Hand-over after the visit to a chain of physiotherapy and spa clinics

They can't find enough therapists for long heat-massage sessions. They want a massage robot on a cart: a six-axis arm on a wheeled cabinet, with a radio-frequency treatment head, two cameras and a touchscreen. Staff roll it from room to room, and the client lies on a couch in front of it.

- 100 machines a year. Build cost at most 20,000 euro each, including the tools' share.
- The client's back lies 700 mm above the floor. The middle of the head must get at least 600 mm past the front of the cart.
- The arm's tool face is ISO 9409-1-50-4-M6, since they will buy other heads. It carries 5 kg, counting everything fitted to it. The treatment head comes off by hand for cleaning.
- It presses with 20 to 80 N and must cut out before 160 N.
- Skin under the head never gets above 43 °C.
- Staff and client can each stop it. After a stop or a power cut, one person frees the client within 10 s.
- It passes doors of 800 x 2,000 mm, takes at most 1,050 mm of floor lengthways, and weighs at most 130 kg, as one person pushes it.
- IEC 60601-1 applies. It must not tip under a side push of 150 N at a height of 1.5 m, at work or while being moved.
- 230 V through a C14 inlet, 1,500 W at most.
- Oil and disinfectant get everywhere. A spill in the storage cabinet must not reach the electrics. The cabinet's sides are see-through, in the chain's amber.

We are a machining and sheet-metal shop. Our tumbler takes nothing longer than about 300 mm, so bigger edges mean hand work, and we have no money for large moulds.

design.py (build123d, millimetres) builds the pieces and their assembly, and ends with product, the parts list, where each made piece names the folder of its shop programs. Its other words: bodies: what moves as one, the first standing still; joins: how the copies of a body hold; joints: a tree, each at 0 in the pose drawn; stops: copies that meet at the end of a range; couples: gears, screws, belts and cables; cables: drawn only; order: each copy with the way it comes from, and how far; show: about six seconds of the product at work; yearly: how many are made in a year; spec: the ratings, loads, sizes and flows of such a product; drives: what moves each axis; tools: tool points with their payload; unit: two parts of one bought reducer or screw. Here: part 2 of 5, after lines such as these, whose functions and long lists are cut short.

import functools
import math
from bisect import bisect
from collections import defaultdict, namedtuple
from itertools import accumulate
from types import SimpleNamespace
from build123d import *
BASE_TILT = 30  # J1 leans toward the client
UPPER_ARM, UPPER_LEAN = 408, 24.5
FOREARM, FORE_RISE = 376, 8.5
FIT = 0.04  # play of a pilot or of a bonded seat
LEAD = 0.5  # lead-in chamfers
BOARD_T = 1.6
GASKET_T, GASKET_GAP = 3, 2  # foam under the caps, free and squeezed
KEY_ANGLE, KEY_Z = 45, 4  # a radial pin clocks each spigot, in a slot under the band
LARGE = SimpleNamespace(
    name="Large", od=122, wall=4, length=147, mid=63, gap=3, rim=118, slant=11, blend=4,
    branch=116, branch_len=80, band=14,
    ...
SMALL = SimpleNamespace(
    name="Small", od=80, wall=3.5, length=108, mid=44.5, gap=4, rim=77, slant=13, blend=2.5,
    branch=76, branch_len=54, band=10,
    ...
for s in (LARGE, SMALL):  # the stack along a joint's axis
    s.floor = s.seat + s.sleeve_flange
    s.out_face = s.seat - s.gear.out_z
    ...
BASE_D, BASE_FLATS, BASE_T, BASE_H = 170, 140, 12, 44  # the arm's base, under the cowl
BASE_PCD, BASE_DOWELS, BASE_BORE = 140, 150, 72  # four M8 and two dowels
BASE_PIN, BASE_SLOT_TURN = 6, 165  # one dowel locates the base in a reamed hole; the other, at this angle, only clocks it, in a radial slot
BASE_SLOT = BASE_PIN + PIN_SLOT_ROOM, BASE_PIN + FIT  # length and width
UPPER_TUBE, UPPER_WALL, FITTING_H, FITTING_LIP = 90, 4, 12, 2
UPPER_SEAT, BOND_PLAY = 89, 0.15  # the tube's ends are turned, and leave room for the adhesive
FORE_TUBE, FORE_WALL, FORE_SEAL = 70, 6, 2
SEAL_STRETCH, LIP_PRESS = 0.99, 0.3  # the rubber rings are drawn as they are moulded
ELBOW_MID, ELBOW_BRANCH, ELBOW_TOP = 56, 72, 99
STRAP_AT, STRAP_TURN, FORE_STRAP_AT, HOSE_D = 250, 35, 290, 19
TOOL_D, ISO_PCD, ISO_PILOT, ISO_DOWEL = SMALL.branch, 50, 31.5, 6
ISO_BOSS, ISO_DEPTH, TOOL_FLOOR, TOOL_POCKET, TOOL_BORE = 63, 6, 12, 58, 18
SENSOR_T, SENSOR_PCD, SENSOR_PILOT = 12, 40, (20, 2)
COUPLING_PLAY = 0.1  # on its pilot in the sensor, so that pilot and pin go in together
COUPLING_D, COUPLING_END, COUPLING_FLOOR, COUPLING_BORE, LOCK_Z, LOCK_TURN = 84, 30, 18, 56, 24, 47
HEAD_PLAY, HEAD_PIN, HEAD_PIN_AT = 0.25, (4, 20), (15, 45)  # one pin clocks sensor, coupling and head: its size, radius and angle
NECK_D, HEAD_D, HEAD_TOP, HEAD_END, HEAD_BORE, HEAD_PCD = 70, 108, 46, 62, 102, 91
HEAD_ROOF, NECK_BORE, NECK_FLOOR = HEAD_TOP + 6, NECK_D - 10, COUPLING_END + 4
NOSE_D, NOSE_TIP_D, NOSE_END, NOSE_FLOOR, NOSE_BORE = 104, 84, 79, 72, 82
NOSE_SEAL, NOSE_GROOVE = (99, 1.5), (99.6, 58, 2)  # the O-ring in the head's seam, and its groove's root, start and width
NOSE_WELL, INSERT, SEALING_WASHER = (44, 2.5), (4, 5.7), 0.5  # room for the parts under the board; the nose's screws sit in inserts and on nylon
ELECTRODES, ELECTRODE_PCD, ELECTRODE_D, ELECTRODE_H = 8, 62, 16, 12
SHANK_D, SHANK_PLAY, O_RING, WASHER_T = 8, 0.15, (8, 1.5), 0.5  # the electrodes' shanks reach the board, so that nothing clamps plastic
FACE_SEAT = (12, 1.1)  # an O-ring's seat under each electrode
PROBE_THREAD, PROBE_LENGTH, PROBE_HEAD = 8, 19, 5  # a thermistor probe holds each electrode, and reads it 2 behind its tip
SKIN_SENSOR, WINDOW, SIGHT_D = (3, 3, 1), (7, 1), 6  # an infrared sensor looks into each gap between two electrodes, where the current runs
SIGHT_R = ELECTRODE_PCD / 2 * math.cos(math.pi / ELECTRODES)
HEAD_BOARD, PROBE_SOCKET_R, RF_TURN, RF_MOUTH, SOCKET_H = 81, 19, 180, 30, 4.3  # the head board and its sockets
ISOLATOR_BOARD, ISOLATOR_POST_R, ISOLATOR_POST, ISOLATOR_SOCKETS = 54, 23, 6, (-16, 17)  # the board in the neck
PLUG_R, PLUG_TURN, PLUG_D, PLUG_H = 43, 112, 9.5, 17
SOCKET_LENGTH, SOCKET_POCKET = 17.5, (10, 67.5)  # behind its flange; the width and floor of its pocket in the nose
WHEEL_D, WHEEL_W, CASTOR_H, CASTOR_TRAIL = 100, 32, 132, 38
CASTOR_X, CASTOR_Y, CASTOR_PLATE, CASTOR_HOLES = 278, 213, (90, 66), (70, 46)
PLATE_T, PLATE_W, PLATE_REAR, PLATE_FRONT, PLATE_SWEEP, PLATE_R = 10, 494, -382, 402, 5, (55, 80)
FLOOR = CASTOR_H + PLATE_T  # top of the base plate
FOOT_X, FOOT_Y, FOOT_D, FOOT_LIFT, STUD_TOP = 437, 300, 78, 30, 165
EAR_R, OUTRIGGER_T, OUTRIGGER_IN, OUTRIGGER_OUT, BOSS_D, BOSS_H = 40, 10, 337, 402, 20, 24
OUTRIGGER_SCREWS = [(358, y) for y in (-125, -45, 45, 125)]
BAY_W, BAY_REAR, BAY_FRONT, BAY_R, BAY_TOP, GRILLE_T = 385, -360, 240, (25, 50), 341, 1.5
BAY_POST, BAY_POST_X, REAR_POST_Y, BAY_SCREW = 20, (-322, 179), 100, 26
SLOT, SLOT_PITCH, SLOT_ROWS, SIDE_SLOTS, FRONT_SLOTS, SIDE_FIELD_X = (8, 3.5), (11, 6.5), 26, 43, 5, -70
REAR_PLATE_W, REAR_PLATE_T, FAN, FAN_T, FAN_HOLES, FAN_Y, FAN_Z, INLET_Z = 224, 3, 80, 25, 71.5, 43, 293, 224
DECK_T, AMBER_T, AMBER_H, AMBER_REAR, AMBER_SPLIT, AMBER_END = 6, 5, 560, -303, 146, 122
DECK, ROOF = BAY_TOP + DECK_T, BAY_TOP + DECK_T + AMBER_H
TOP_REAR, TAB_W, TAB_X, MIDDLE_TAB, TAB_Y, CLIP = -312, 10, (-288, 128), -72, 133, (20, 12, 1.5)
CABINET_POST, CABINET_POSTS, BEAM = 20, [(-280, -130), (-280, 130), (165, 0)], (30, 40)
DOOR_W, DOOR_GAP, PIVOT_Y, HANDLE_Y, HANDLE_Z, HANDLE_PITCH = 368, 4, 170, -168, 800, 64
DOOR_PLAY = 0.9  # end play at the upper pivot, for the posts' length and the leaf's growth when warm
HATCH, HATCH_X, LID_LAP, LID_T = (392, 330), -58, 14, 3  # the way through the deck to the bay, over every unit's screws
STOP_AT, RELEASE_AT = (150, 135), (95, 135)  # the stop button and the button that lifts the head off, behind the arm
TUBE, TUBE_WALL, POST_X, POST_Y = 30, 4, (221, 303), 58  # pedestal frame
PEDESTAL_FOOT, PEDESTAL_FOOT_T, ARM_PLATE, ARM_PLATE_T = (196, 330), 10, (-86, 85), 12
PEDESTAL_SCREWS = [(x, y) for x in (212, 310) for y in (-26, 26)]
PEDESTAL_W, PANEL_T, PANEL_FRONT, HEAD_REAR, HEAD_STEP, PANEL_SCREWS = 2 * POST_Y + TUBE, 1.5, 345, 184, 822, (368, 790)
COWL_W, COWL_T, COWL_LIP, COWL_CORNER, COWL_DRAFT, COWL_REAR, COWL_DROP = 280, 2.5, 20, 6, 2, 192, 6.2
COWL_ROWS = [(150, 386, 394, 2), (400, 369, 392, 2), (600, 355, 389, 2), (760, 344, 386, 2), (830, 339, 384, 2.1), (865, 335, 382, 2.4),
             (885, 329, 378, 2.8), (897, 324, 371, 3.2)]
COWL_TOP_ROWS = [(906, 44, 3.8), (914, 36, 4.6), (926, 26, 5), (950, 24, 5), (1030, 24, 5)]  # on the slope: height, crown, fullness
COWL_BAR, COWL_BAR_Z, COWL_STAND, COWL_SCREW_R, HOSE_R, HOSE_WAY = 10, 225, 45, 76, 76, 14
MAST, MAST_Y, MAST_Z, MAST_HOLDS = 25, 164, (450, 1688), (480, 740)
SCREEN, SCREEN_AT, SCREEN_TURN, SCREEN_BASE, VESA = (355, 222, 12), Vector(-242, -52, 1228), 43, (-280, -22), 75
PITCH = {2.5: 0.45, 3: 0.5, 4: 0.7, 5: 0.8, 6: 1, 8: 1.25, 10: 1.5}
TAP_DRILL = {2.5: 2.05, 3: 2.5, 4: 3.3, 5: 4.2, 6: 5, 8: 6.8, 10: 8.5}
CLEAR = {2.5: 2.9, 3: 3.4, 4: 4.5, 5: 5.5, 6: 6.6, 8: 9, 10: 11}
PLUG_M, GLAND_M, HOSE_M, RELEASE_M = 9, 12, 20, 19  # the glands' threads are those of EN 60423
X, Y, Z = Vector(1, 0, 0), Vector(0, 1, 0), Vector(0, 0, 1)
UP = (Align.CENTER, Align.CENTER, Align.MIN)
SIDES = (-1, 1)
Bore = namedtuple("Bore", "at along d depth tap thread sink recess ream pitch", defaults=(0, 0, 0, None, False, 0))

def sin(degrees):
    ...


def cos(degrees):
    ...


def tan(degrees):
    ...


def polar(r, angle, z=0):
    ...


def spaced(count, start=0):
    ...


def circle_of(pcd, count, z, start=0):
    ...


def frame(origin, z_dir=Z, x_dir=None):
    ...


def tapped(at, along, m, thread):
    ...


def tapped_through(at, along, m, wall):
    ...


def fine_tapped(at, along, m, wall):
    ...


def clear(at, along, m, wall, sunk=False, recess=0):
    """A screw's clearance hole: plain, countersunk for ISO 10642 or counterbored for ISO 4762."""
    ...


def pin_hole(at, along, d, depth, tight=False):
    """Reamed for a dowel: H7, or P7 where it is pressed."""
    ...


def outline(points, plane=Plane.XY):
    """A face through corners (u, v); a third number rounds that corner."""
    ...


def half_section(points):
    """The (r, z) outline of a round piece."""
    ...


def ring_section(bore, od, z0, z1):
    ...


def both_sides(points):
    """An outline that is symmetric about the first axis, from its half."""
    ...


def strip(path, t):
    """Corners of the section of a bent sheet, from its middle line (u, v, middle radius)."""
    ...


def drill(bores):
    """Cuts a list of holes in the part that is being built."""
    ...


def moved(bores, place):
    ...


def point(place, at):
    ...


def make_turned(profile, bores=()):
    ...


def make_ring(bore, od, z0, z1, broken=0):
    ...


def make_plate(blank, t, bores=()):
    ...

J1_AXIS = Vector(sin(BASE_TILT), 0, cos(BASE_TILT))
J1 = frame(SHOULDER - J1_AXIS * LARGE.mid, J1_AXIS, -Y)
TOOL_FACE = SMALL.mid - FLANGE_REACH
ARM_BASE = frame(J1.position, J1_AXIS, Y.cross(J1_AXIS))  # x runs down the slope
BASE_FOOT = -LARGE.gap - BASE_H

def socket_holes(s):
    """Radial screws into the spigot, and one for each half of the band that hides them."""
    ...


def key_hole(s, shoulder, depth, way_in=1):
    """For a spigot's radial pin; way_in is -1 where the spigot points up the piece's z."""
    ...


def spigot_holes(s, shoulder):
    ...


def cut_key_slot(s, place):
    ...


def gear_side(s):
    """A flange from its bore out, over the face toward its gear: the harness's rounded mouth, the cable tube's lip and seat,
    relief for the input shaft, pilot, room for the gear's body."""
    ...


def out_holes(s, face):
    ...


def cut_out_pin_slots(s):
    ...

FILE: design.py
# ---------------------------------------------------------------- Base, links and tool
def base_profile():
    s, top = LARGE, BASE_FOOT + BASE_T
    return [*gear_side(s), (s.branch / 2, -s.gap), (s.branch / 2, top), (BASE_D / 2, top), (BASE_D / 2, BASE_FOOT), (BASE_BORE / 2, BASE_FOOT),
            (BASE_BORE / 2, s.spigot_end)]


COWL_SCREWS, COVER_SCREWS = [[polar(COWL_SCREW_R, k * a) for a in angles for k in SIDES] for angles in ((60, 120), (150,))]


def dowel_points(z):
    """The one in the slot, and the one in the round hole."""
    return circle_of(BASE_DOWELS, 2, z, BASE_SLOT_TURN)


def base_holes():
    return [*out_holes(LARGE, LARGE.spigot_end), *[clear(at, Z, 8, BASE_T) for at in circle_of(BASE_PCD, 4, BASE_FOOT, 45)],
            *[tapped_through(at + Z * BASE_FOOT, Z, 4, BASE_T) for at in COWL_SCREWS + COVER_SCREWS],
            pin_hole(dowel_points(BASE_FOOT)[1], Z, BASE_PIN, BASE_T + 2), Bore(Vector(HOSE_R, 0, BASE_FOOT), Z, HOSE_WAY, BASE_T + 1)]


def make_arm_base():
    with BuildPart() as base:
        revolve(half_section(base_profile()), Axis.Z)
        Box(BASE_D + 2, BASE_FLATS, 4 * BASE_H, mode=Mode.INTERSECT)
        drill(base_holes())
        with BuildSketch(Plane.XY.offset(BASE_FOOT)):
            with Locations(dowel_points(0)[0]):
                SlotOverall(*BASE_SLOT, rotation=BASE_SLOT_TURN)
        extrude(amount=BASE_T, mode=Mode.SUBTRACT)
        cut_out_pin_slots(LARGE)
    return base.part


def fitting_profile():
    """End of the upper arm's tube, in the frame of the socket that takes it."""
    s, bore = LARGE, (UPPER_SEAT + BOND_PLAY) / 2
    spigot, lip = s.spigot / 2, UPPER_TUBE / 2 - UPPER_WALL
    return [(lip, -s.band), (spigot - 1, -s.band), (spigot, 1 - s.band), (spigot, 0), (s.branch / 2, 0), (s.branch / 2, FITTING_H, 10),
            (bore + LEAD, FITTING_H), (bore, FITTING_H - LEAD), (bore, FITTING_LIP - s.band), (lip, FITTING_LIP - s.band)]


def fitting_holes():
    wall = (LARGE.socket - UPPER_SEAT) / 2
    return [*[tapped_through(b.at, b.along, b.tap, wall) for b in spigot_holes(LARGE, 0)], key_hole(LARGE, 0, wall + 2)]


def make_tube_fitting():
    return make_turned(fitting_profile(), fitting_holes())


UPPER_TUBE_LEN = UPPER_ARM - 2 * (LARGE.branch_len - LARGE.band + FITTING_LIP)
TUBE_KEY = 16  # a fitting's pin goes on through the tube, and so keeps J2 and J3 parallel
FORE_TUBE_END = FOREARM - ELBOW_BRANCH - SMALL.branch_len


def upper_tube_holes():
    end = LARGE.band - FITTING_LIP - KEY_Z
    return [pin_hole(polar(UPPER_SEAT / 2, a, z), polar(-1, a), LARGE.pin, UPPER_WALL + 2) for a, z in ((KEY_ANGLE, end), (-KEY_ANGLE, UPPER_TUBE_LEN - end))]


def upper_tube_profile():
    """Each end bottoms on its fitting's lip."""
    bore, seat, r, turned = UPPER_TUBE / 2 - UPPER_WALL, UPPER_SEAT / 2, UPPER_TUBE / 2, LARGE.band - FITTING_LIP + FITTING_H
    end = [(bore, 0), (seat - LEAD, 0), (seat, LEAD), (seat, turned), (r, turned + r - seat)]
    return [*end, *[(radius, UPPER_TUBE_LEN - z) for radius, z in end[::-1]]]


def make_upper_tube():
    return make_turned(upper_tube_profile(), upper_tube_holes())


def forearm_profile():
    """In the frame of the elbow's socket."""
    spigot, bore, start, end = SMALL.spigot / 2, FORE_TUBE / 2 - FORE_WALL, -SMALL.band, FORE_TUBE_END + SMALL.band
    return [(bore, start), (spigot - 1, start), (spigot, start + 1), (spigot, 0), (FORE_TUBE / 2, 0), (FORE_TUBE / 2, FORE_TUBE_END),
            (spigot, FORE_TUBE_END), (spigot, end - 1), (spigot - 1, end), (bore, end)]


def forearm_holes():
    return [*[tapped_through(b.at, b.along, b.tap, FORE_WALL - 2) for shoulder in (0, FORE_TUBE_END + SMALL.band) for b in spigot_holes(SMALL, shoulder)],
            key_hole(SMALL, 0, FORE_WALL), key_hole(SMALL, FORE_TUBE_END, FORE_WALL, -1)]


def make_forearm_tube():
    return make_turned(forearm_profile(), forearm_holes())


def make_forearm_seal():
    return make_ring(SEAL_STRETCH * FORE_TUBE, FORE_TUBE + 3, 0, FORE_SEAL)


STRAP_EYE = 18  # from the tube's skin to the hose's middle
BUCKLE, BUCKLE_TURN = (6, 14), 180
END_EYE = 50  # the forearm's second eye takes the hose's end


def make_hose_holder(tube, eyes=(0,)):
    with BuildPart() as holder:
        with BuildSketch():
            Circle(tube / 2 + 2)
            with Locations(*[Rot(0, 0, angle) for angle in eyes]):
                with Locations((tube / 2 + 5, 0)):
                    Rectangle(10, 16)
                with Locations((tube / 2 + STRAP_EYE, 0)):
                    Circle(HOSE_D / 2 + 3)
                    Circle(HOSE_D / 2 + 0.5, mode=Mode.SUBTRACT)
            with Locations(Rot(0, 0, BUCKLE_TURN) * Pos(tube / 2 + 2, 0)):
                RectangleRounded(*BUCKLE, 1)
            Circle(tube / 2, mode=Mode.SUBTRACT)
        extrude(amount=8, both=True)
    return holder.part


TOOL_SOCKET = Pos(0, 0, -SMALL.gap)


def tool_flange_profile():
    """A cup over J6's output flange; both registers of the standard face are whole."""
    s, r, pilot, boss, socket = SMALL, TOOL_D / 2, ISO_PILOT / 2, (ISO_BOSS - FIT) / 2, SMALL.socket / 2
    step, floor = TOOL_FACE + ISO_DEPTH, TOOL_FACE + TOOL_FLOOR
    return [(socket + LEAD, -s.gap), (s.groove / 2, -s.gap), (s.groove / 2, s.spigot_end), (r, s.spigot_end), (r, step), (boss, step), (boss, TOOL_FACE + LEAD),
            (boss - LEAD, TOOL_FACE), (pilot + LEAD, TOOL_FACE), (pilot, TOOL_FACE + LEAD), (pilot, step), (TOOL_BORE / 2, step), (TOOL_BORE / 2, floor),
            (TOOL_POCKET / 2, floor), (TOOL_POCKET / 2, s.spigot_end - 1), (socket, s.spigot_end - 1), (socket, -s.gap - LEAD)]


def tool_face_holes():
    return [*[tapped_through(at, Z, 6, TOOL_FLOOR) for at in circle_of(ISO_PCD, 4, TOOL_FACE, 45)], pin_hole((ISO_PCD / 2, 0, TOOL_FACE), Z, ISO_DOWEL, 8)]


def make_tool_flange():
    with BuildPart() as flange:
        revolve(half_section(tool_flange_profile()), Axis.Z)
        cut_key_slot(SMALL, TOOL_SOCKET)
        drill(tool_face_holes() + moved(socket_holes(SMALL), TOOL_SOCKET))
    return flange.part


SENSOR_SEAT, SENSOR_PIN = 5.5, 5  # under the heads of its four M6, and the depth of its dowel hole


def make_force_sensor():
    r, pilot, skirt, (recess, depth) = TOOL_D / 2, (ISO_PILOT - FIT) / 2, ISO_BOSS / 2 + 0.5, SENSOR_PILOT
    with BuildPart() as sensor:
        revolve(half_section([(0, -3), (pilot, -3), (pilot, 0), (skirt, 0), (skirt, LEAD - ISO_DEPTH), (r, LEAD - ISO_DEPTH), (r, SENSOR_T),
                              (recess / 2, SENSOR_T), (recess / 2, SENSOR_T - depth), (0, SENSOR_T - depth)]), Axis.Z)
        drill([clear(at, -Z, 6, SENSOR_T, recess=SENSOR_T - SENSOR_SEAT) for at in circle_of(ISO_PCD, 4, SENSOR_T, 45)])
        with Locations(*circle_of(SENSOR_PCD, 4, SENSOR_T - 7)):
            Cylinder(2, 7, align=UP, mode=Mode.SUBTRACT)
        with Locations(polar(*HEAD_PIN_AT, SENSOR_T - SENSOR_PIN - 0.5)):
            Cylinder(HEAD_PIN[0] / 2, SENSOR_T, align=UP, mode=Mode.SUBTRACT)
        with Locations((ISO_PCD / 2, 0, -6)):  # its locating pin
            Cylinder((ISO_DOWEL - FIT) / 2, 6, align=UP)
    return sensor.part


SCALLOP = 16  # the head's plug is drawn up through it
LATCH_SEAM = (COUPLING_D - 1.6, 19, 1.5)  # above the latch ring: root, start and width
SLIT, SLIT_TURN, SLIT_Z, SLIT_PINS = (6, 1.5), 75, 25, (8, 22, 90)


def coupling_profile():
    r, bore, pilot, start = COUPLING_D / 2, COUPLING_BORE / 2, (SENSOR_PILOT[0] - COUPLING_PLAY) / 2, SENSOR_T - SENSOR_PILOT[1] + 0.3
    return [(0, start), (pilot - 0.3, start), (pilot, start + 0.3), (pilot, SENSOR_T), (r - 1, SENSOR_T), (r, SENSOR_T + 1), (r, COUPLING_END - 1),
            (r - 1, COUPLING_END), (bore + 1, COUPLING_END), (bore, COUPLING_END - 1), (bore, COUPLING_FLOOR), (0, COUPLING_FLOOR)]


def coupling_holes():
    floor, r = COUPLING_FLOOR - SENSOR_T, COUPLING_D / 2
    return [*[clear(at, -Z, 4, floor, sunk=True) for at in circle_of(SENSOR_PCD, 4, COUPLING_FLOOR)],
            pin_hole(polar(*HEAD_PIN_AT, COUPLING_FLOOR), -Z, HEAD_PIN[0], floor + 2, tight=True),
            *[tapped_through(polar(r, a, LOCK_Z), polar(-1, a), 5, r - COUPLING_BORE / 2) for a in spaced(2, -LOCK_TURN)],
            *[Bore(polar(r, a, SLIT_Z), polar(-1, a), 4, 3) for a in SLIT_PINS]]


def make_coupling():
    with BuildPart() as coupling:
        revolve(half_section(coupling_profile()), Axis.Z)
        root, start, width = LATCH_SEAM
        with BuildSketch(Plane.XY.offset(start)):
            Circle(COUPLING_D / 2)
            Circle(root / 2, mode=Mode.SUBTRACT)
        extrude(amount=width, mode=Mode.SUBTRACT)
        drill(coupling_holes())
        with Locations(polar(PLUG_R, PLUG_TURN)):
            Hole(SCALLOP / 2)
        with Locations(Rot(0, 0, SLIT_TURN) * Pos(COUPLING_D / 2, 0, SLIT_Z)):
            Box(2 * SLIT[0], COUPLING_D, SLIT[1], mode=Mode.SUBTRACT)
    return coupling.part


LOCK_SCREW, LOCK_DEPTH, HEAD_SPIGOT = 18, 3, COUPLING_BORE - HEAD_PLAY


def make_lock_screw():
    """Knurled screw with a cone point; the origin is where its full diameter ends."""
    return make_turned([(0, -1.5), (2.5, 0), (2.5, LOCK_SCREW), (7, LOCK_SCREW), (7, LOCK_SCREW + 7, 1), (0, LOCK_SCREW + 7)])


def head_profile():
    spigot, start, bore = HEAD_SPIGOT / 2, COUPLING_FLOOR + 1, HEAD_BORE / 2
    return [(0, start), (spigot - 0.7, start), (spigot, start + 2), (spigot, COUPLING_END), (NECK_D / 2, COUPLING_END), (NECK_D / 2, HEAD_TOP),
            (HEAD_D / 2, HEAD_TOP, 1.5), (HEAD_D / 2, HEAD_END), (bore + LEAD, HEAD_END), (bore, HEAD_END - 1.5), (bore, HEAD_ROOF), (NECK_BORE / 2, HEAD_ROOF),
            (NECK_BORE / 2, NECK_FLOOR), (0, NECK_FLOOR)]


def nose_points(z):
    return circle_of(HEAD_PCD, 3, z, PLUG_TURN + 60)


ISOLATOR = Pos(0, 0, NECK_FLOOR + ISOLATOR_POST) * Rot(0, 0, PLUG_TURN - 180)  # its -x half is the generator's side, and its +x half the client's


def isolator_points(z):
    return [polar(ISOLATOR_POST_R, angle, z) for angle in (90, 180, 270)]


def head_holes():
    roof = HEAD_ROOF - HEAD_TOP
    return [*[clear(at, Z, 3, roof) for at in nose_points(HEAD_TOP)], fine_tapped(polar(PLUG_R, PLUG_TURN, HEAD_TOP), Z, PLUG_M, roof),
            Bore(polar(*HEAD_PIN_AT, COUPLING_FLOOR + 1), Z, HEAD_PIN[0] + 0.4, 9, sink=HEAD_PIN[0] + 2),
            *[Bore(polar(HEAD_SPIGOT / 2, a, LOCK_Z), polar(-1, a), 5.2, LOCK_DEPTH) for a in spaced(2, -LOCK_TURN)],
            *moved([tapped(at, -Z, 2.5, 6) for at in isolator_points(-ISOLATOR_POST)], ISOLATOR)]


def make_head_body():
    return make_turned(head_profile(), head_holes())


def nose_profile():
    """Its spigot bears on the body's roof, and its shoulder stays clear."""
    spigot, shoulder, (well, depth) = HEAD_BORE / 2 - 0.1, HEAD_END + 0.1, NOSE_WELL
    return [(NOSE_BORE / 2, HEAD_ROOF), (spigot - LEAD, HEAD_ROOF), (spigot, HEAD_ROOF + 1.5), (spigot, shoulder), (NOSE_D / 2, shoulder),
            (NOSE_TIP_D / 2 + 2, NOSE_END, 5), (0, NOSE_END), (0, NOSE_FLOOR + depth), (well / 2, NOSE_FLOOR + depth), (well / 2, NOSE_FLOOR), (NOSE_BORE / 2, NOSE_FLOOR)]


def electrode_points(z):
    return circle_of(ELECTRODE_PCD, ELECTRODES, z, 180 / ELECTRODES)


def sight_points(z):
    return circle_of(2 * SIGHT_R, ELECTRODES, z)


def insert_holes():
    return [Bore(at, Z, INSERT[0], INSERT[1] + 1.3) for at in nose_points(HEAD_ROOF)]


def shank_holes():
    return [Bore(at, -Z, SHANK_D + 0.1, NOSE_END - NOSE_FLOOR + 1, recess=FACE_SEAT) for at in electrode_points(NOSE_END)]


def sight_holes():
    return [Bore(at, -Z, SIGHT_D, NOSE_END - NOSE_FLOOR + 1, recess=(WINDOW[0] + 0.1, WINDOW[1])) for at in sight_points(NOSE_END)]


def make_head_nose():
    (root, start, width), (pocket, floor) = NOSE_GROOVE, SOCKET_POCKET
    with BuildPart() as nose:
        revolve(half_section(nose_profile()), Axis.Z)
        revolve(ring_section(root, HEAD_BORE, start, start + width), Axis.Z, mode=Mode.SUBTRACT)
        drill([*insert_holes(), *shank_holes(), *sight_holes()])
        with BuildSketch(Plane.XY.offset(floor)):
            with Locations(Rot(0, 0, PLUG_TURN) * Pos(PLUG_R - pocket / 2, 0)):
                SlotCenterToCenter(pocket, pocket)
        extrude(amount=HEAD_ROOF - floor, mode=Mode.SUBTRACT)
    return nose.part


def make_skin_sensor():
    with BuildPart() as sensor:
        Box(*SKIN_SENSOR, align=UP)
    return sensor.part


def make_o_ring(bore, cord):
    with BuildPart() as ring:
        Torus((bore + cord) / 2, cord / 2)
    return ring.part


def electrode_profile():
    """z = 0 is the end of its shank."""
    shank, shoulder = SHANK_D / 2, NOSE_END - NOSE_FLOOR + SHANK_PLAY
    return [(0, 0), (shank - 0.3, 0), (shank, 0.3), (shank, shoulder), (ELECTRODE_D / 2, shoulder), (ELECTRODE_D / 2, shoulder + ELECTRODE_H, 6.5), (0, shoulder + ELECTRODE_H)]


def electrode_holes():
    """The probe's tip lies at the bottom, in thermal paste."""
    clamped = BOARD_T + WASHER_T
    return [Bore(Vector(), Z, TAP_DRILL[4], PROBE_LENGTH - clamped + 0.3, 4, PROBE_THREAD - clamped + 2 * PITCH[4])]


def make_electrode():
    return make_turned(electrode_profile(), electrode_holes())


def make_electrode_probe():
    """Its thread points to -z. The thermistor is insulated from the sheath."""
    with BuildPart() as probe:
        revolve(half_section([(0, -PROBE_LENGTH), (1.5, -PROBE_LENGTH, 0.5), (1.5, -PROBE_THREAD), (2, -PROBE_THREAD), (2, PROBE_HEAD), (0, PROBE_HEAD)]), Axis.Z)
        with BuildSketch():
            RegularPolygon(3.5, 6, major_radius=False)
        extrude(amount=PROBE_HEAD - 1.5)
    return probe.part


def make_head_board():
    with BuildPart() as board:
        Cylinder(HEAD_BOARD / 2, BOARD_T, align=UP)
        with Locations(*electrode_points(0)):
            Hole(4.3 / 2)
    return board.part


def make_isolator_board():
    with BuildPart() as board:
        Cylinder(ISOLATOR_BOARD / 2, BOARD_T, align=UP)
        with Locations(*isolator_points(0)):
            Hole(2.7 / 2)
    return board.part


PLUG_NOSE, SOCKET_FLANGE, SOCKET_THREAD = (7, 5), (11, 1.5), 8


def make_head_socket():
    """Its thread points to -z; behind it come the shell and the contacts."""
    bore, (flange, t) = PLUG_NOSE[0] / 2 + 0.05, SOCKET_FLANGE
    return make_turned([(0, -SOCKET_LENGTH), (3, -SOCKET_LENGTH), (3, -13), (4, -13), (4, -SOCKET_THREAD), (PLUG_M / 2, -SOCKET_THREAD), (PLUG_M / 2, 0), (flange / 2, 0),
                        (flange / 2, t), (bore, t), (bore, t - PLUG_NOSE[1]), (0, t - PLUG_NOSE[1])])


def make_head_plug():
    nose, t = PLUG_NOSE[0] / 2, SOCKET_FLANGE[1]
    return make_turned([(0, t - PLUG_NOSE[1]), (nose, t - PLUG_NOSE[1]), (nose, t), (PLUG_D / 2, t), (PLUG_D / 2, PLUG_H - 5), (PLUG_D / 2 - 0.8, PLUG_H - 5),
                        (PLUG_D / 2 - 0.8, PLUG_H), (0, PLUG_H)])


def make_gland(m, body, height, bore, thread):
    """Its thread points to -z."""
    with BuildPart() as gland:
        revolve(half_section([(bore / 2, -thread), (m / 2, -thread), (m / 2, 0), (body / 2 - 0.3, 0), (body / 2 - 0.3, height, 1.5), (bore / 2, height)]), Axis.Z)
        with BuildSketch():
            RegularPolygon(body / 2, 6, major_radius=False)
            Circle(bore / 2, mode=Mode.SUBTRACT)
        extrude(amount=5)
    return gland.part


SIZES = {"Large": LARGE, "Small": SMALL}


# ---------------------------------------------------------------- Chassis
def plate_corners(inset=0):
    side, front = PLATE_W / 2 - inset, PLATE_FRONT - inset
    return both_sides([(front, 0, 800 - inset), (front - side * tan(PLATE_SWEEP), side, PLATE_R[1] - inset), (PLATE_REAR + inset, side, PLATE_R[0] - inset)])


def bay_corners(grow=0):
    side = BAY_W / 2 + grow
    return [(BAY_FRONT + grow, side, BAY_R[1] + grow), (BAY_REAR - grow, side, BAY_R[0] + grow)]


CASTORS = [(x * CASTOR_X, y * CASTOR_Y) for x in (1, -1) for y in SIDES]
CASTOR_SCREWS = [(x + i * CASTOR_HOLES[0] / 2, y + j * CASTOR_HOLES[1] / 2) for x, y in CASTORS for i in SIDES for j in SIDES]
POST_IN = BAY_W / 2 - GRILLE_T - BAY_POST / 2
BAY_POSTS = [*[(x, y * POST_IN, 90 * y) for x in BAY_POST_X for y in SIDES],
             *[(BAY_REAR + GRILLE_T + REAR_PLATE_T + BAY_POST / 2, y * REAR_POST_Y, 180) for y in SIDES]]  # x, y, the way its screws face
BAY_LEVELS = (FLOOR + BAY_SCREW, BAY_TOP - BAY_SCREW)
# Bought units in the bay, the heavy ones on the side away from the arm: size, middle, turn, name, grams
UNITS = {"Isolating transformer": ((200, 200, 100), (-200, 54), -90, "medical isolating transformer 230 V 1500 VA in a case, with mains filter and thermal fuse", 11500),
         "Drive supply": ((295, 41, 127), (-95, -140), 0, "enclosed power supply 48 V 1000 W, 21 A, on its bracket", 1950),
         "Logic supply": ((159, 30, 97), (25, -99), 0, "enclosed power supply 24 V 150 W, 6.5 A, on its bracket", 550),
         "Therapy generator": ((190, 110, 130), (25, 108), 0, "radio-frequency generator 470 kHz 200 W, 230 V, floating output, with a 5 V RS-485 port for the head and temperature cut-off", 3600),
         "Safety unit": ((130, 40, 120), (25, -58), 0, "two-channel safety relay with delayed contacts, contactor 48 V 25 A, release relay 48 V 10 A, brake chopper, 2 A fuse and terminal rail", 800),
         "Release battery": ((50, 70, 140), (102, -153), 0, "lithium battery 48 V 2.5 Ah in a case, with charger, buffered 24 V 2 A output, protection, thermistor and 10 A fuse", 800),  # thirteen 18650 cells lie across it
         "Arm controller": ((200, 80, 100), (25, 8), 0, "six-axis motion controller 24 V 30 W with CAN", 1800),
         "Computer": ((150, 55, 100), (-165, -90), 0, "fanless computer 24 V 60 W", 1400)}
UNIT_EAR = 12
# Earth studs: in the base plate (x, y, the way the terminal points), the pedestal's foot, the rear plate, each grille, the deck and its lid
EARTH_STUDS = [(-316, 30, 90), (-335, -70, 90), (160, 32, -90), (-316, 115, 90)]
PEDESTAL_EARTH, REAR_EARTH, GRILLE_EARTH, DECK_EARTH, LID_EARTH, EARTH_T = (262, 0), (-60, 215), 140, (-325, 140), (-225, 140), 0.8


def unit_place(name):
    _, at, turn, *_ = UNITS[name]
    return Pos(*at, FLOOR) * Rot(0, 0, turn)


def unit_screws(size):
    return [(k * (size[0] + UNIT_EAR) / 2, 0) for k in SIDES]


def outrigger_points():
    return [(k * x, k * y) for k in SIDES for x, y in OUTRIGGER_SCREWS]


def base_plate_holes():
    units = [point(unit_place(name), at) for name, (size, *_) in UNITS.items() for at in unit_screws(size)]
    taps = [(8, CASTOR_SCREWS + outrigger_points() + PEDESTAL_SCREWS), (4, units), (5, EARTH_STUDS)]
    return [*[tapped_through((x, y, PLATE_T), -Z, m, PLATE_T) for m, points in taps for x, y, *_ in points],
            *[clear((x, y, 0), Z, 6, PLATE_T, sunk=True) for x, y, _ in BAY_POSTS]]


def make_base_plate():
    return make_plate(outline(plate_corners()), PLATE_T, base_plate_holes())

def outrigger_blank():
    """A bar under the base plate, with an ear at each end."""
    tip = FOOT_X + EAR_R
    with BuildSketch() as blank:
        add(outline(both_sides([(OUTRIGGER_OUT, FOOT_Y - 70, 40), (tip, FOOT_Y - 28, EAR_R - 2), (tip, FOOT_Y + EAR_R + 6, EAR_R - 2),
                                (FOOT_X - 50, FOOT_Y + EAR_R - 6, 50), (OUTRIGGER_IN, FOOT_Y - 40, 20)])))
        with Locations(*OUTRIGGER_SCREWS):
            Circle(CLEAR[8] / 2, mode=Mode.SUBTRACT)
        with Locations((FOOT_X, -FOOT_Y), (FOOT_X, FOOT_Y)):
            Circle(CLEAR[10] / 2, mode=Mode.SUBTRACT)
    return blank.sketch


def make_outrigger():
    return make_plate(outrigger_blank(), OUTRIGGER_T)


def boss_holes():
    return [tapped_through((0, 0, 0), Z, 10, BOSS_H)]


def make_foot_boss():
    with BuildPart() as boss:
        Cylinder(BOSS_D / 2, BOSS_H, align=UP)
        drill(boss_holes())
    return boss.part


FOOT_PAD, FOOT_NECK = 6, 46


def make_foot():
    with BuildPart() as foot:
        revolve(half_section([(0, FOOT_PAD), (FOOT_D / 2, FOOT_PAD), (FOOT_D / 2, 14, 2), (12, 26), (8, 31), (5, 31), (5, STUD_TOP - FOOT_LIFT - 1),
                              (4, STUD_TOP - FOOT_LIFT), (0, STUD_TOP - FOOT_LIFT)]), Axis.Z)
        for z in (FOOT_NECK - 15, FOOT_NECK - 7):
            with BuildSketch(Plane.XY.offset(z)):
                RegularPolygon(8, 6, major_radius=False)
            extrude(amount=7)
    return foot.part


def make_foot_pad():
    return make_turned([(0, 0), (FOOT_D / 2 - 0.5, 0, 2), (FOOT_D / 2 - 0.5, FOOT_PAD), (0, FOOT_PAD)])


AXLE_Z, FORK_W, FORK_T, CASTOR_T, RACE_Z = WHEEL_D / 2 - CASTOR_H, 42, 3, 4, -14


def castor_plate():
    with BuildSketch(Plane.XY.offset(-CASTOR_T)) as plate:
        RectangleRounded(*CASTOR_PLATE, 7)
        with GridLocations(*CASTOR_HOLES, 2, 2):
            Circle(CLEAR[8] / 2, mode=Mode.SUBTRACT)
    return plate.sketch


def fork(side_view, top, trail):
    """Two pressed legs under a crown, with the axle bolt."""
    extrude(outline(side_view, Plane.XZ), amount=FORK_W / 2 + FORK_T, both=True)
    with Locations((0, 0, top - FORK_T)):
        Box(3 * WHEEL_D, FORK_W, CASTOR_H, align=(Align.CENTER, Align.CENTER, Align.MAX), mode=Mode.SUBTRACT)
    with Locations(frame((-trail, 0, AXLE_Z), Y)):
        Cylinder(5, FORK_W + 20)
        for z in (FORK_W / 2 + FORK_T, -FORK_W / 2 - FORK_T - 5):
            add(Solid.extrude(Pos(0, 0, z) * Face(Wire.make_polygon([polar(9, a) for a in spaced(6)])), Z * 5))


def make_fixed_fork():
    with BuildPart() as bracket:
        fork([(-26, -CASTOR_T), (-24, AXLE_Z + 45), (-12, AXLE_Z - 14, 10), (12, AXLE_Z - 14, 10), (24, AXLE_Z + 45), (26, -CASTOR_T)], -CASTOR_T, 0)
        extrude(castor_plate(), amount=CASTOR_T)
    return bracket.part


def make_swivel_plate():
    with BuildPart() as plate:
        extrude(castor_plate(), amount=CASTOR_T)
        revolve(half_section([(0, -CASTOR_T), (30, -CASTOR_T), (27, -9), (6, -9), (6, RACE_Z - FORK_T - 0.2), (10, RACE_Z - FORK_T - 0.2),
                              (8, RACE_Z - FORK_T - 3), (0, RACE_Z - FORK_T - 3)]), Axis.Z)
    return plate.part


def make_swivel_fork():
    with BuildPart() as swivel:
        fork([(30, RACE_Z), (28, RACE_Z - 25, 20), (10 - CASTOR_TRAIL, AXLE_Z - 14, 10), (-16 - CASTOR_TRAIL, AXLE_Z - 12, 10), (-48, -42, 8),
              (-74, -40, 4), (-74, -24, 4), (-30, RACE_Z)], RACE_Z, CASTOR_TRAIL)
        revolve(half_section([(0, RACE_Z), (31, RACE_Z), (28, -9.2), (0, -9.2)]), Axis.Z)
        extrude(outline([(-60, -23), (-88, -25), (-108, -33), (-108, -37), (-87, -29), (-60, -28)], Plane.XZ), amount=FORK_W / 2 + 1, both=True)  # brake pedal
        Cylinder(6.1, 50, mode=Mode.SUBTRACT)
    return swivel.part


RIM_D = 78
RIM_BED = [(RIM_D / 2, WHEEL_W / 2), (RIM_D / 2, 5), (RIM_D / 2 + 3, 4)]  # the tyre is cast round a rib


def make_tyre():
    return make_turned(both_sides([(WHEEL_D / 2, WHEEL_W / 2 - 1, 7), *RIM_BED]))


def make_wheel():
    half = [(5.1, FORK_W / 2 - 0.2), (11, FORK_W / 2 - 0.2), (13, 9), (RIM_D / 2 - 7, 9), (RIM_D / 2 - 4, WHEEL_W / 2), *RIM_BED]
    with BuildPart() as wheel:
        revolve(half_section(both_sides(half)), Axis.Z)
        with BuildSketch():
            with PolarLocations(24, 3):
                SlotOverall(24, 7, rotation=90)
        extrude(amount=WHEEL_W, both=True, mode=Mode.SUBTRACT)
    return wheel.part


def make_unit(size):
    """A cased unit on a plate with two ears; vents and a row of terminals on top."""
    length, width, height = size
    with BuildPart() as unit:
        Box(length, width, height, align=UP)
        Box(length + 2 * UNIT_EAR, width, 2, align=UP)
        with Locations(*unit_screws(size)):
            Hole(CLEAR[4] / 2)
        with Locations((length / 2 - 12, 0, height)):
            Box(14, width - 10, 8, align=UP)
        with Locations((-14, 0, height)), GridLocations(12, 0, length // 20, 1):
            Box(4, width - 14, 2, mode=Mode.SUBTRACT)
    return unit.part


# ---------------------------------------------------------------- Bay, deck and cabinet
BAY_H = BAY_TOP - FLOOR
GRILLE_H = BAY_H - 0.4


def bay_post_holes():
    return [tapped((0, 0, 0), Z, 6, 12), tapped((0, 0, BAY_H), -Z, 5, 12), *[tapped((BAY_POST / 2, 0, z - FLOOR), -X, 4, 10) for z in BAY_LEVELS]]


def make_bar(w, h, length, bores):
    with BuildPart() as bar:
        Box(w, h, length, align=UP)
        drill(bores)
    return bar.part


def make_bay_post():
    return make_bar(BAY_POST, BAY_POST, BAY_H, bay_post_holes())


def grille_path():
    """Middle line of the near half of the band, from the rear plate round to the pedestal."""
    (front, side, front_r), (rear, _, rear_r) = bay_corners(-GRILLE_T / 2)
    return [(rear, 12 - REAR_POST_Y), (rear, -side, rear_r), (front, -side, front_r), (front, -PEDESTAL_W / 2 - PANEL_T - 1)]


def slot_field(columns):
    return [((i - (columns - 1) / 2) * SLOT_PITCH[0], (j - (SLOT_ROWS - 1) / 2) * SLOT_PITCH[1]) for i in range(columns) for j in range(SLOT_ROWS)]


FRONT_FIELD_Y = -110


def grille_holes():
    levels = [z - FLOOR - BAY_H / 2 for z in BAY_LEVELS]
    return [*[clear((x, -BAY_W / 2, z), Y, 4, GRILLE_T) for x in BAY_POST_X for z in levels], *[clear((BAY_REAR, -REAR_POST_Y, z), X, 4, GRILLE_T) for z in levels],
            clear((BAY_REAR, -GRILLE_EARTH, 0), X, 5, GRILLE_T)]


def make_grille():
    """Symmetric about its middle height, so that the far half is the same piece upside down."""
    fields = [(Plane((SIDE_FIELD_X, -BAY_W / 2, 0), X, -Y), SIDE_SLOTS), (Plane((BAY_FRONT, FRONT_FIELD_Y, 0), Y, X), FRONT_SLOTS)]
    with BuildPart() as grille:
        extrude(outline(strip(grille_path(), GRILLE_T)), amount=GRILLE_H / 2, both=True)
        drill(grille_holes())
        windows = [(plane, Wire.make_rect(columns * SLOT_PITCH[0], SLOT_ROWS * SLOT_PITCH[1]), columns) for plane, columns in fields]
        add([Solid.extrude(plane * Face(rim), plane.z_dir * -GRILLE_T) for plane, rim, _ in windows], mode=Mode.SUBTRACT)
        add([Solid.extrude(plane * Face(rim, [Wire.make_rect(*SLOT, Plane((u, v, 0))) for u, v in slot_field(columns)]), plane.z_dir * -GRILLE_T)
             for plane, rim, columns in windows])
    return grille.part


FAN_SCREWS = [(k * FAN_Y + i * FAN_HOLES / 2, FAN_Z + j * FAN_HOLES / 2) for k in SIDES for i in SIDES for j in SIDES]
INLET_CUT, INLET_SCREWS = (27.5, 47.5), 40  # IEC 60320 C14 with switch and fuses


def rear_plate_blank():
    with BuildSketch() as blank:
        with Locations((0, FLOOR + BAY_H / 2)):
            RectangleRounded(REAR_PLATE_W, BAY_H - 1, 2)
        with Locations((0, INLET_Z)):
            Rectangle(*INLET_CUT, mode=Mode.SUBTRACT)
        with Locations(*FAN_SCREWS, *[(k * REAR_POST_Y, z) for k in SIDES for z in BAY_LEVELS]):
            Circle(CLEAR[4] / 2, mode=Mode.SUBTRACT)
        with Locations(REAR_EARTH):
            Circle(CLEAR[5] / 2, mode=Mode.SUBTRACT)
        for k in SIDES:
            for row in range(-4, 5):
                with Locations((k * FAN_Y, FAN_Z + 8 * row)):
                    SlotOverall(round(2 * math.sqrt(37 ** 2 - (8 * row) ** 2)) - 2, 5, mode=Mode.SUBTRACT)
    return blank.sketch


def rear_plate_holes():
    return [tapped_through((k * INLET_SCREWS / 2, INLET_Z, 0), Z, 3, REAR_PLATE_T) for k in SIDES]


def make_rear_plate():
    return make_plate(rear_plate_blank(), REAR_PLATE_T, rear_plate_holes())


def make_fan():
    with BuildPart() as fan:
        with BuildSketch():
            RectangleRounded(FAN, FAN, 4)
            Circle(FAN / 2 - 1.8, mode=Mode.SUBTRACT)
            with GridLocations(FAN_HOLES, FAN_HOLES, 2, 2):
                Circle(CLEAR[4] / 2, mode=Mode.SUBTRACT)
        extrude(amount=FAN_T)
        Cylinder(17.5, FAN_T - 2, align=UP)
        for turn in (0, 90):
            Box(FAN - 2, 4, 3, align=UP, rotation=(0, 0, turn))
        with Locations((0, 0, 13)), PolarLocations(26, 7):
            Box(20, 18, 1, rotation=(45, 0, 0))
    return fan.part


def make_inlet():
    with BuildPart() as inlet:
        with BuildSketch():
            RectangleRounded(31, 51.5, 2)
            SlotOverall(50, 10)
        extrude(amount=-3)
        Box(INLET_CUT[0] - 0.5, INLET_CUT[1] - 0.5, 26, align=UP)
        with Locations((0, -12, -3)):
            Box(24, 17, 17, align=UP, mode=Mode.SUBTRACT)
        with Locations((0, 14, -7)):
            Box(19, 13, 4, align=UP)
        with GridLocations(INLET_SCREWS, 0, 2, 1):
            Hole(CLEAR[3] / 2)
    return inlet.part


# Where the amber panels' tabs lie in deck and top: x, y, the way outward, and the side on which the clip's screw sits.
TABS = [*[(x, k * BAY_W / 2, Y * k, X * (1 if x < 0 else -1)) for k in SIDES for x in TAB_X], *[(BAY_FRONT, k * TAB_Y, X, Y * -k) for k in SIDES]]
DECK_TABS = TABS + [(MIDDLE_TAB, k * BAY_W / 2, Y * k, X) for k in SIDES]
CLIP_SCREW = 9.5
DOOR_X = AMBER_REAR + AMBER_T / 2


def shelf_blank(rear, rear_r, notch, tabs):
    """Deck or top: the bay's outline, notched for the pedestal and the tabs."""
    side = PEDESTAL_W / 2 + PANEL_T + 1
    with BuildSketch() as blank:
        add(outline(both_sides([(notch, side, 1), (BAY_FRONT, side, 2), bay_corners()[0], (rear, BAY_W / 2, rear_r)])))
        for x, y, out, _ in tabs:
            with Locations((x, y)):
                Rectangle(2 * AMBER_T, TAB_W + 0.6, rotation=90 * abs(out.Y), mode=Mode.SUBTRACT)
    return blank.sketch


def shelf_holes(tabs):
    return [*[tapped(Vector(x, y, DECK_T / 2) + side * CLIP_SCREW, -out, 3, 8) for x, y, out, side in tabs],
            Bore(Vector(DOOR_X, PIVOT_Y, DECK_T), -Z, 5, DECK_T + 2, ream=True)]


GROMMET, SMALL_GROMMET, SCREEN_LEAD_AT, STOP_LEAD_AT = 20, 14, (-283, 100), (184, 40)  # these holes pass the plugs of screen, stop button and camera
THIN_LEAD = 4


def make_grommet(hole, panel):
    """Its skin stretches over a plug, and closes on the lead."""
    r, lip, lead = hole / 2, 1.5, THIN_LEAD / 2
    return make_turned([(r - 2, -lip), (r, -lip), (r + 0.7, 0), (r, 0), (r, panel), (r + 2, panel), (r + 2, panel + lip, 1), (r - 2, panel + lip),
                        (lead, panel + 2 * lip), (lead, panel + lip), (r - 2, panel)])


def deck_blank():
    with BuildSketch() as blank:
        add(shelf_blank(BAY_REAR, BAY_R[0], POST_X[0] - TUBE / 2 - 3, DECK_TABS))
        with Locations(SCREEN_LEAD_AT, STOP_LEAD_AT):
            Circle(GROMMET / 2, mode=Mode.SUBTRACT)
        with Locations((HATCH_X, 0)):
            RectangleRounded(*HATCH, 15, mode=Mode.SUBTRACT)
    return blank.sketch


LID_SCREWS = [*[(HATCH_X + x, k * (HATCH[1] + LID_LAP) / 2) for x in (-180, -60, 60, 180) for k in SIDES],
              *[(HATCH_X + k * (HATCH[0] + LID_LAP) / 2, y) for y in (-55, 55) for k in SIDES]]


def lid_blank(gasket=False):
    """The lid, or the foam under its rim that keeps a spill out of the bay."""
    with BuildSketch() as blank:
        with Locations((HATCH_X, 0)):
            RectangleRounded(HATCH[0] + 2 * LID_LAP, HATCH[1] + 2 * LID_LAP, 10)
        with Locations(*LID_SCREWS):
            Circle(CLEAR[4] / 2, mode=Mode.SUBTRACT)
        if gasket:
            with Locations((HATCH_X, 0)):
                RectangleRounded(*HATCH, 15, mode=Mode.SUBTRACT)
        else:
            with Locations(LID_EARTH):
                Circle(CLEAR[5] / 2, mode=Mode.SUBTRACT)
    return blank.sketch


def make_deck_lid():
    return make_plate(lid_blank(), LID_T)


def make_lid_gasket():
    return make_plate(lid_blank(gasket=True), GASKET_T)


def deck_holes():
    return [*shelf_holes(DECK_TABS), *[clear((x, y, DECK_T), -Z, 5, DECK_T, sunk=True) for x, y, _ in BAY_POSTS], *[clear((x, y, 0), Z, 5, DECK_T, sunk=True) for x, y in CABINET_POSTS],
            *[tapped_through((x, y, DECK_T), -Z, 4, DECK_T) for x, y in LID_SCREWS], tapped_through((*DECK_EARTH, 0), Z, 5, DECK_T)]


def make_deck():
    return make_plate(deck_blank(), DECK_T, deck_holes())


BEAM_X, BEAM_LEN = CABINET_POSTS[0][0], 2 * CABINET_POSTS[1][1] - CABINET_POST - 1
BEAM_SCREWS, SCREEN_SCREWS = [(BEAM_X, y) for y in (-90, 90)], [(SCREEN_BASE[0], SCREEN_BASE[1] + y) for y in (-10, 10)]
LEAD_AT = (BEAM_X + BEAM[0] / 2 + GROMMET / 2 + 3, 0)


def top_blank():
    with BuildSketch() as blank:
        add(shelf_blank(TOP_REAR, 6, HEAD_REAR - 3, TABS))
        with Locations(STOP_AT):
            Circle(22.3 / 2, mode=Mode.SUBTRACT)
        with Locations(RELEASE_AT):
            Circle(RELEASE_M / 2 + 0.1, mode=Mode.SUBTRACT)
        with Locations(LEAD_AT):
            Circle(GROMMET / 2, mode=Mode.SUBTRACT)
        with Locations(*SCREEN_SCREWS):
            Circle(CLEAR[6] / 2, mode=Mode.SUBTRACT)
    return blank.sketch


def top_holes():
    return [*shelf_holes(TABS), *[clear((x, y, DECK_T), -Z, 5, DECK_T, sunk=True) for x, y in CABINET_POSTS + BEAM_SCREWS]]


def make_top():
    return make_plate(top_blank(), DECK_T, top_holes())


def cabinet_post_holes():
    return [tapped((0, 0, 0), Z, 5, 12), tapped((0, 0, AMBER_H), -Z, 5, 12)]


def make_cabinet_post():
    return make_bar(CABINET_POST, CABINET_POST, AMBER_H, cabinet_post_holes())


def beam_holes():
    """The beam lies along its z, and its y is up."""
    return [*[tapped((0, BEAM[1] / 2, BEAM_LEN / 2 - y), -Y, 5, 12) for _, y in BEAM_SCREWS], *[clear((0, BEAM[1] / 2, BEAM_LEN / 2 - y), -Y, 6, BEAM[1]) for _, y in SCREEN_SCREWS]]


def make_beam():
    return make_bar(*BEAM, BEAM_LEN, beam_holes())


AMBER_PLAY, TAB_H = 1, DECK_T - 0.5  # the panels stand on the deck, and the top rests on the sawn posts alone
AMBER_BODY = AMBER_H - AMBER_PLAY


def tabbed_panel(start, end, tabs):
    """A flat amber panel about its middle height, with tabs above and below."""
    with BuildSketch() as blank:
        with Locations(((start + end) / 2, 0)):
            Rectangle(end - start, AMBER_BODY)
        with Locations(*[(u, 0) for u in tabs]):
            Rectangle(TAB_W, AMBER_BODY + 2 * TAB_H)
        with Locations((MIDDLE_TAB, 0)):
            Rectangle(TAB_W, AMBER_BODY / 2 + TAB_H, align=(Align.CENTER, Align.MAX))
    return blank.sketch


def side_panel_blank():
    return tabbed_panel(AMBER_REAR, AMBER_SPLIT, TAB_X)


def make_amber_side():
    return make_plate(side_panel_blank(), AMBER_T)


def corner_path():
    front, side, r = bay_corners(-AMBER_T / 2)[0]
    return [(AMBER_SPLIT, -side), (front, -side, r), (front, -AMBER_END)]


def make_amber_corner():
    with BuildPart() as corner:
        extrude(outline(strip(corner_path(), AMBER_T)), amount=AMBER_BODY / 2, both=True)
        with Locations((BAY_FRONT - AMBER_T / 2, -TAB_Y, 0)):
            Box(AMBER_T, TAB_W, AMBER_BODY + 2 * TAB_H)
    return corner.part


def clip_blank():
    with BuildSketch() as blank:
        with Locations((5 - CLIP[0] / 2, 0)):
            RectangleRounded(*CLIP[:2], 2)
        Circle(CLEAR[3] / 2, mode=Mode.SUBTRACT)
    return blank.sketch


def make_clip():
    return make_plate(clip_blank(), CLIP[2])


HANDLE_POINTS = [(HANDLE_Y, HANDLE_Z + k * HANDLE_PITCH / 2) for k in SIDES]


def door_blank():
    with BuildSketch() as blank:
        with Locations((0, DECK + DOOR_GAP)):
            RectangleRounded(DOOR_W, AMBER_H - 2 * DOOR_GAP - DOOR_PLAY, 2, align=(Align.CENTER, Align.MIN))
        with Locations(*HANDLE_POINTS):
            Circle(2.6, mode=Mode.SUBTRACT)
    return blank.sketch


def make_door():
    return make_plate(door_blank(), AMBER_T)


SHOE = (AMBER_T + 4, 2 * (DOOR_W / 2 - PIVOT_Y), 18)


def make_door_pivot():
    """A shoe that grips the door's corner, with its pin; z = 0 is the deck."""
    with BuildPart() as shoe:
        with Locations((0, 0, 0.6)):
            Box(*SHOE, align=UP)
        with Locations((0, 0, DOOR_GAP)):
            Box(AMBER_T, SHOE[1], SHOE[2], align=UP, mode=Mode.SUBTRACT)
        revolve(half_section([(0, -5), (2, -5), (2.46, -4.5), (2.46, 0), (4, 0), (4, 1), (0, 1)]), Axis.Z)
    return shoe.part


def make_handle():
    out, half = 32, HANDLE_PITCH / 2
    with BuildPart() as handle:
        extrude(outline(strip([(-half, 0), (-half, out, 20), (half, out, 20), (half, 0)], 9), Plane.XZ), amount=4.5, both=True)
        with GridLocations(HANDLE_PITCH, 0, 2, 1):
            Cylinder(2, 9, align=UP, mode=Mode.SUBTRACT)
    return handle.part


def make_disc(d, t):
    with BuildPart() as disc:
        Cylinder(d / 2, t, align=UP)
    return disc.part


BADGES, BADGE_T = {"Cap badge": (40, 62), "Cabinet badge": (70, 42), "Boom badge": (52, 32)}, 1.5


def badge_blank(name):
    return RectangleRounded(*BADGES[name], 3, mode=Mode.PRIVATE)


def make_badge(name):
    return make_plate(badge_blank(name), BADGE_T)


def make_stop_body():
    return make_turned([(0, -47), (10, -47), (10, -16), (11, -16), (11, 0), (14.75, 0), (14.75, 11, 2), (7, 11), (7, 20), (0, 20)])


def make_stop_nut():
    return make_ring(22, 29, -DECK_T - 6, -DECK_T)


def make_release_button():
    r = RELEASE_M / 2
    return make_turned([(0, -30), (r - 1, -30), (r - 1, -16), (r, -16), (r, 0), (11, 0), (11, 1.2), (10.2, 2), (7.25, 2), (7.25, 2.3), (0, 2.3)])


def make_earth_terminal():
    with BuildPart() as terminal:
        with BuildSketch():
            Circle(4.8)
            Rectangle(12, 4, align=(Align.MIN, Align.CENTER))
            Circle(2.65, mode=Mode.SUBTRACT)
        extrude(amount=EARTH_T)
        with Locations(frame((9, 0, 2.4), X)):
            Cylinder(2.4, 11, align=UP)
    return terminal.part


def make_stop_head():
    return make_turned([(0, 20), (20, 20), (20, 36, 8), (0, 39)])


# ---------------------------------------------------------------- Pedestal, cowl and skirt
def slope_z(x, level):
    """The height at x of a plane square to J1, at that level of the arm's base."""
    return (J1_AXIS.dot(J1.position) + level - J1_AXIS.X * x) / J1_AXIS.Z


def slope_x(z, level):
    return (J1_AXIS.dot(J1.position) + level - J1_AXIS.Z * z) / J1_AXIS.X


POST_FOOT = FLOOR + PEDESTAL_FOOT_T
BACK_SCREWS, FRONT_SCREWS = (400, 760), (260, 520, 780)
TUBE_R = 2  # corners of the aluminium tubes


def post_length(x):
    return slope_z(x, BASE_FOOT - ARM_PLATE_T) - POST_FOOT


def post_holes(x):
    def hole(face, z):
        return tapped_through(face * TUBE / 2 + Z * (z - POST_FOOT), -face, 4, TUBE_WALL)
    sides = [hole(Y * k, z) for k in SIDES for z in PANEL_SCREWS]
    return sides + ([hole(-X, z) for z in BACK_SCREWS] if x == POST_X[0] else [hole(X, z) for z in (COWL_BAR_Z, *FRONT_SCREWS)])


def make_tube_section(w, h, wall, start, end, start_mitre=0, end_mitre=0, bores=(), r=TUBE_R):
    """Rectangular tube along z; a mitre lifts the cut toward +x."""
    with BuildPart() as tube:
        with BuildSketch(Plane.XY.offset(start - w)):
            RectangleRounded(w, h, r)
            Rectangle(w - 2 * wall, h - 2 * wall, mode=Mode.SUBTRACT)
        extrude(amount=end - start + 2 * w)
        for z, mitre, keep in ((start, start_mitre, Keep.TOP), (end, end_mitre, Keep.BOTTOM)):
            split(bisect_by=Plane((0, 0, z), z_dir=(-sin(mitre), 0, cos(mitre))), keep=keep)
        drill(bores)
    return tube.part


def make_post(x):
    return make_tube_section(TUBE, TUBE, TUBE_WALL, 0, post_length(x), 0, -BASE_TILT, post_holes(x), TUBE_WALL)


def pedestal_foot_blank():
    with BuildSketch() as blank:
        with Locations((sum(PEDESTAL_FOOT) / 2, 0)):
            RectangleRounded(PEDESTAL_FOOT[1] - PEDESTAL_FOOT[0], PEDESTAL_W, 3)
        with Locations(*PEDESTAL_SCREWS):
            Circle(CLEAR[8] / 2, mode=Mode.SUBTRACT)
    return blank.sketch


def pedestal_foot_holes():
    return [tapped_through((*PEDESTAL_EARTH, PEDESTAL_FOOT_T), -Z, 5, PEDESTAL_FOOT_T)]


def make_pedestal_foot():
    return make_plate(pedestal_foot_blank(), PEDESTAL_FOOT_T, pedestal_foot_holes())


def arm_plate_blank():
    with BuildSketch() as blank:
        with Locations((sum(ARM_PLATE) / 2, 0)):
            RectangleRounded(ARM_PLATE[1] - ARM_PLATE[0], PEDESTAL_W, 3)
        Circle(BASE_BORE / 2, mode=Mode.SUBTRACT)
        with Locations((ARM_PLATE[1], 0)):  # the hose's lines come up here
            SlotOverall(2 * (ARM_PLATE[1] - HOSE_R + 10), 20, mode=Mode.SUBTRACT)
    return blank.sketch


def arm_plate_holes():
    return [*[tapped_through(at, -Z, 8, ARM_PLATE_T) for at in circle_of(BASE_PCD, 4, ARM_PLATE_T, 45)],
            *[pin_hole(at, -Z, BASE_PIN, ARM_PLATE_T + 2, tight=True) for at in dowel_points(ARM_PLATE_T)]]


def make_arm_plate():
    return make_plate(arm_plate_blank(), ARM_PLATE_T, arm_plate_holes())


BACK_T, BACK_W = 1.5, PEDESTAL_W - 1
BACK_X, UNDER_COWL = POST_X[0] - TUBE / 2 - BACK_T, -COWL_DROP - COWL_T - 5
MAST_LEAD, CLIENT_LEAD = (262, 420), (262, 560)  # where the leads of the boom camera and of the client's stop enter the far panel
CLIENT_STOP, HOLDER_SCREW, HOLDER_DROP, HOLDER_T, HOLDER_OUT = (28, 90), (262, 760), 18, 2, 19  # that stop hangs in a clip there


def pedestal_side_blank(far):
    top = slope_z(HEAD_REAR, UNDER_COWL)
    with BuildSketch() as blank:
        add(outline([(BACK_X, FLOOR + 1), (PANEL_FRONT, FLOOR + 1), (PANEL_FRONT, slope_z(PANEL_FRONT, UNDER_COWL), 20), (HEAD_REAR, top, 3), (HEAD_REAR, HEAD_STEP, 3), (BACK_X, HEAD_STEP)]))
        with Locations(*[(x, z) for x in POST_X for z in PANEL_SCREWS]):
            Circle(CLEAR[4] / 2, mode=Mode.SUBTRACT)
        with Locations((sum(POST_X) / 2 + 4, 263)), GridLocations(*SLOT_PITCH, 4, 20):
            Rectangle(*SLOT, mode=Mode.SUBTRACT)
        if far:
            with Locations(*[(POST_X[1], z) for z in MAST_HOLDS]):  # clear of the spacers' welds
                Circle(SPACER_D / 2 + 4, mode=Mode.SUBTRACT)
            for at, d in ((MAST_LEAD, SMALL_GROMMET), (CLIENT_LEAD, GLAND_M + 0.3), (HOLDER_SCREW, CLEAR[4])):
                with Locations(at):
                    Circle(d / 2, mode=Mode.SUBTRACT)
    return blank.sketch


def make_pedestal_side(far):
    return make_plate(pedestal_side_blank(far), PANEL_T)


def make_client_stop():
    """A grip with a thumb button on top; z = 0 is where its clip holds it."""
    r, length = CLIENT_STOP[0] / 2, CLIENT_STOP[1]
    return make_turned([(0, 8 - length), (4, 8 - length), (r, 28 - length, 20), (r, 8, 3), (8, 8), (8, 13, 3), (0, 13)])


def make_stop_holder():
    """The origin is its screw, on the panel; y points away from the panel."""
    r = CLIENT_STOP[0] / 2
    with BuildPart() as holder:
        with BuildSketch(Plane.XY.offset(-HOLDER_DROP)):
            with Locations((0, HOLDER_OUT)):
                Circle(HOLDER_OUT - HOLDER_T + 0.5)
                Circle(r, mode=Mode.SUBTRACT)
                Rectangle(1.7 * r, 2 * r, align=(Align.CENTER, Align.MIN), mode=Mode.SUBTRACT)
        extrude(amount=-12)
        with Locations((0, 0, 7)):
            Box(14, HOLDER_T, HOLDER_DROP + 19, align=(Align.CENTER, Align.MIN, Align.MAX))
        drill([clear((0, 0, 0), Y, 4, HOLDER_T - 0.5)])
    return holder.part


def back_path():
    x, head, r = BACK_X + BACK_T / 2, HEAD_REAR + BACK_T / 2, 1.5 * BACK_T
    return [(x, DECK + 1), (x, HEAD_STEP + BACK_T / 2, r), (head, HEAD_STEP + BACK_T / 2, r), (head, slope_z(head, UNDER_COWL) - 2)]


def back_holes():
    return [clear((BACK_X, k * POST_Y, z), X, 4, BACK_T) for k in SIDES for z in BACK_SCREWS]


def make_pedestal_back():
    with BuildPart() as back:
        extrude(outline(strip(back_path(), BACK_T), Plane.XZ), amount=BACK_W / 2, both=True)
        drill(back_holes())
    return back.part


FRONT_X = POST_X[1] + TUBE / 2


def front_path():
    """Behind the cowl it shuts the pedestal, and with it the bay: up the posts from the foot, then along the arm plate's edge"""
    x, top = FRONT_X + PANEL_T / 2, point(ARM_BASE, (ARM_PLATE[1] + 0.5 + PANEL_T / 2, 0, BASE_FOOT - 0.5))
    return [(x, POST_FOOT + 0.5), (x, top.Z - (top.X - x) / tan(BASE_TILT), 1.5 * PANEL_T), (top.X, top.Z)]


def front_holes():
    """For its screws, and round the cowl bar's standoffs."""
    holes = [clear((FRONT_X + PANEL_T, k * POST_Y, z), -X, 4, PANEL_T) for k in SIDES for z in FRONT_SCREWS]
    return holes, [Bore(Vector(FRONT_X + PANEL_T, k * POST_Y, COWL_BAR_Z), -X, 9, PANEL_T + 1) for k in SIDES]


def make_pedestal_front():
    with BuildPart() as front:
        extrude(outline(strip(front_path(), PANEL_T), Plane.XZ), amount=BACK_W / 2, both=True)
        for holes in front_holes():
            drill(holes)
    return front.part


def cowl_row(z):
    """Edge, crest and fullness at a height, on curves through the rows that never overshoot them."""
    rows = COWL_ROWS + [(h, slope_x(h, -COWL_DROP) - crown, slope_x(h, -COWL_DROP), n) for h, crown, n in COWL_TOP_ROWS]
    rates = [[(v - u) / (b[0] - a[0]) for u, v in zip(a, b)] for a, b in zip(rows, rows[1:])]
    slopes = [rates[0], *([2 * p * q / (p + q) if p * q > 0 else 0 for p, q in zip(a, b)] for a, b in zip(rates, rates[1:])), rates[-1]]
    k = min(max(sum(r[0] <= z for r in rows) - 1, 0), len(rows) - 2)
    h = rows[k + 1][0] - rows[k][0]
    t = (z - rows[k][0]) / h
    return [(1 + 2 * t) * (1 - t) ** 2 * a + t * (1 - t) ** 2 * h * p + t * t * (3 - 2 * t) * b + t * t * (t - 1) * h * q
            for a, b, p, q in zip(rows[k], rows[k + 1], slopes[k], slopes[k + 1])][1:]
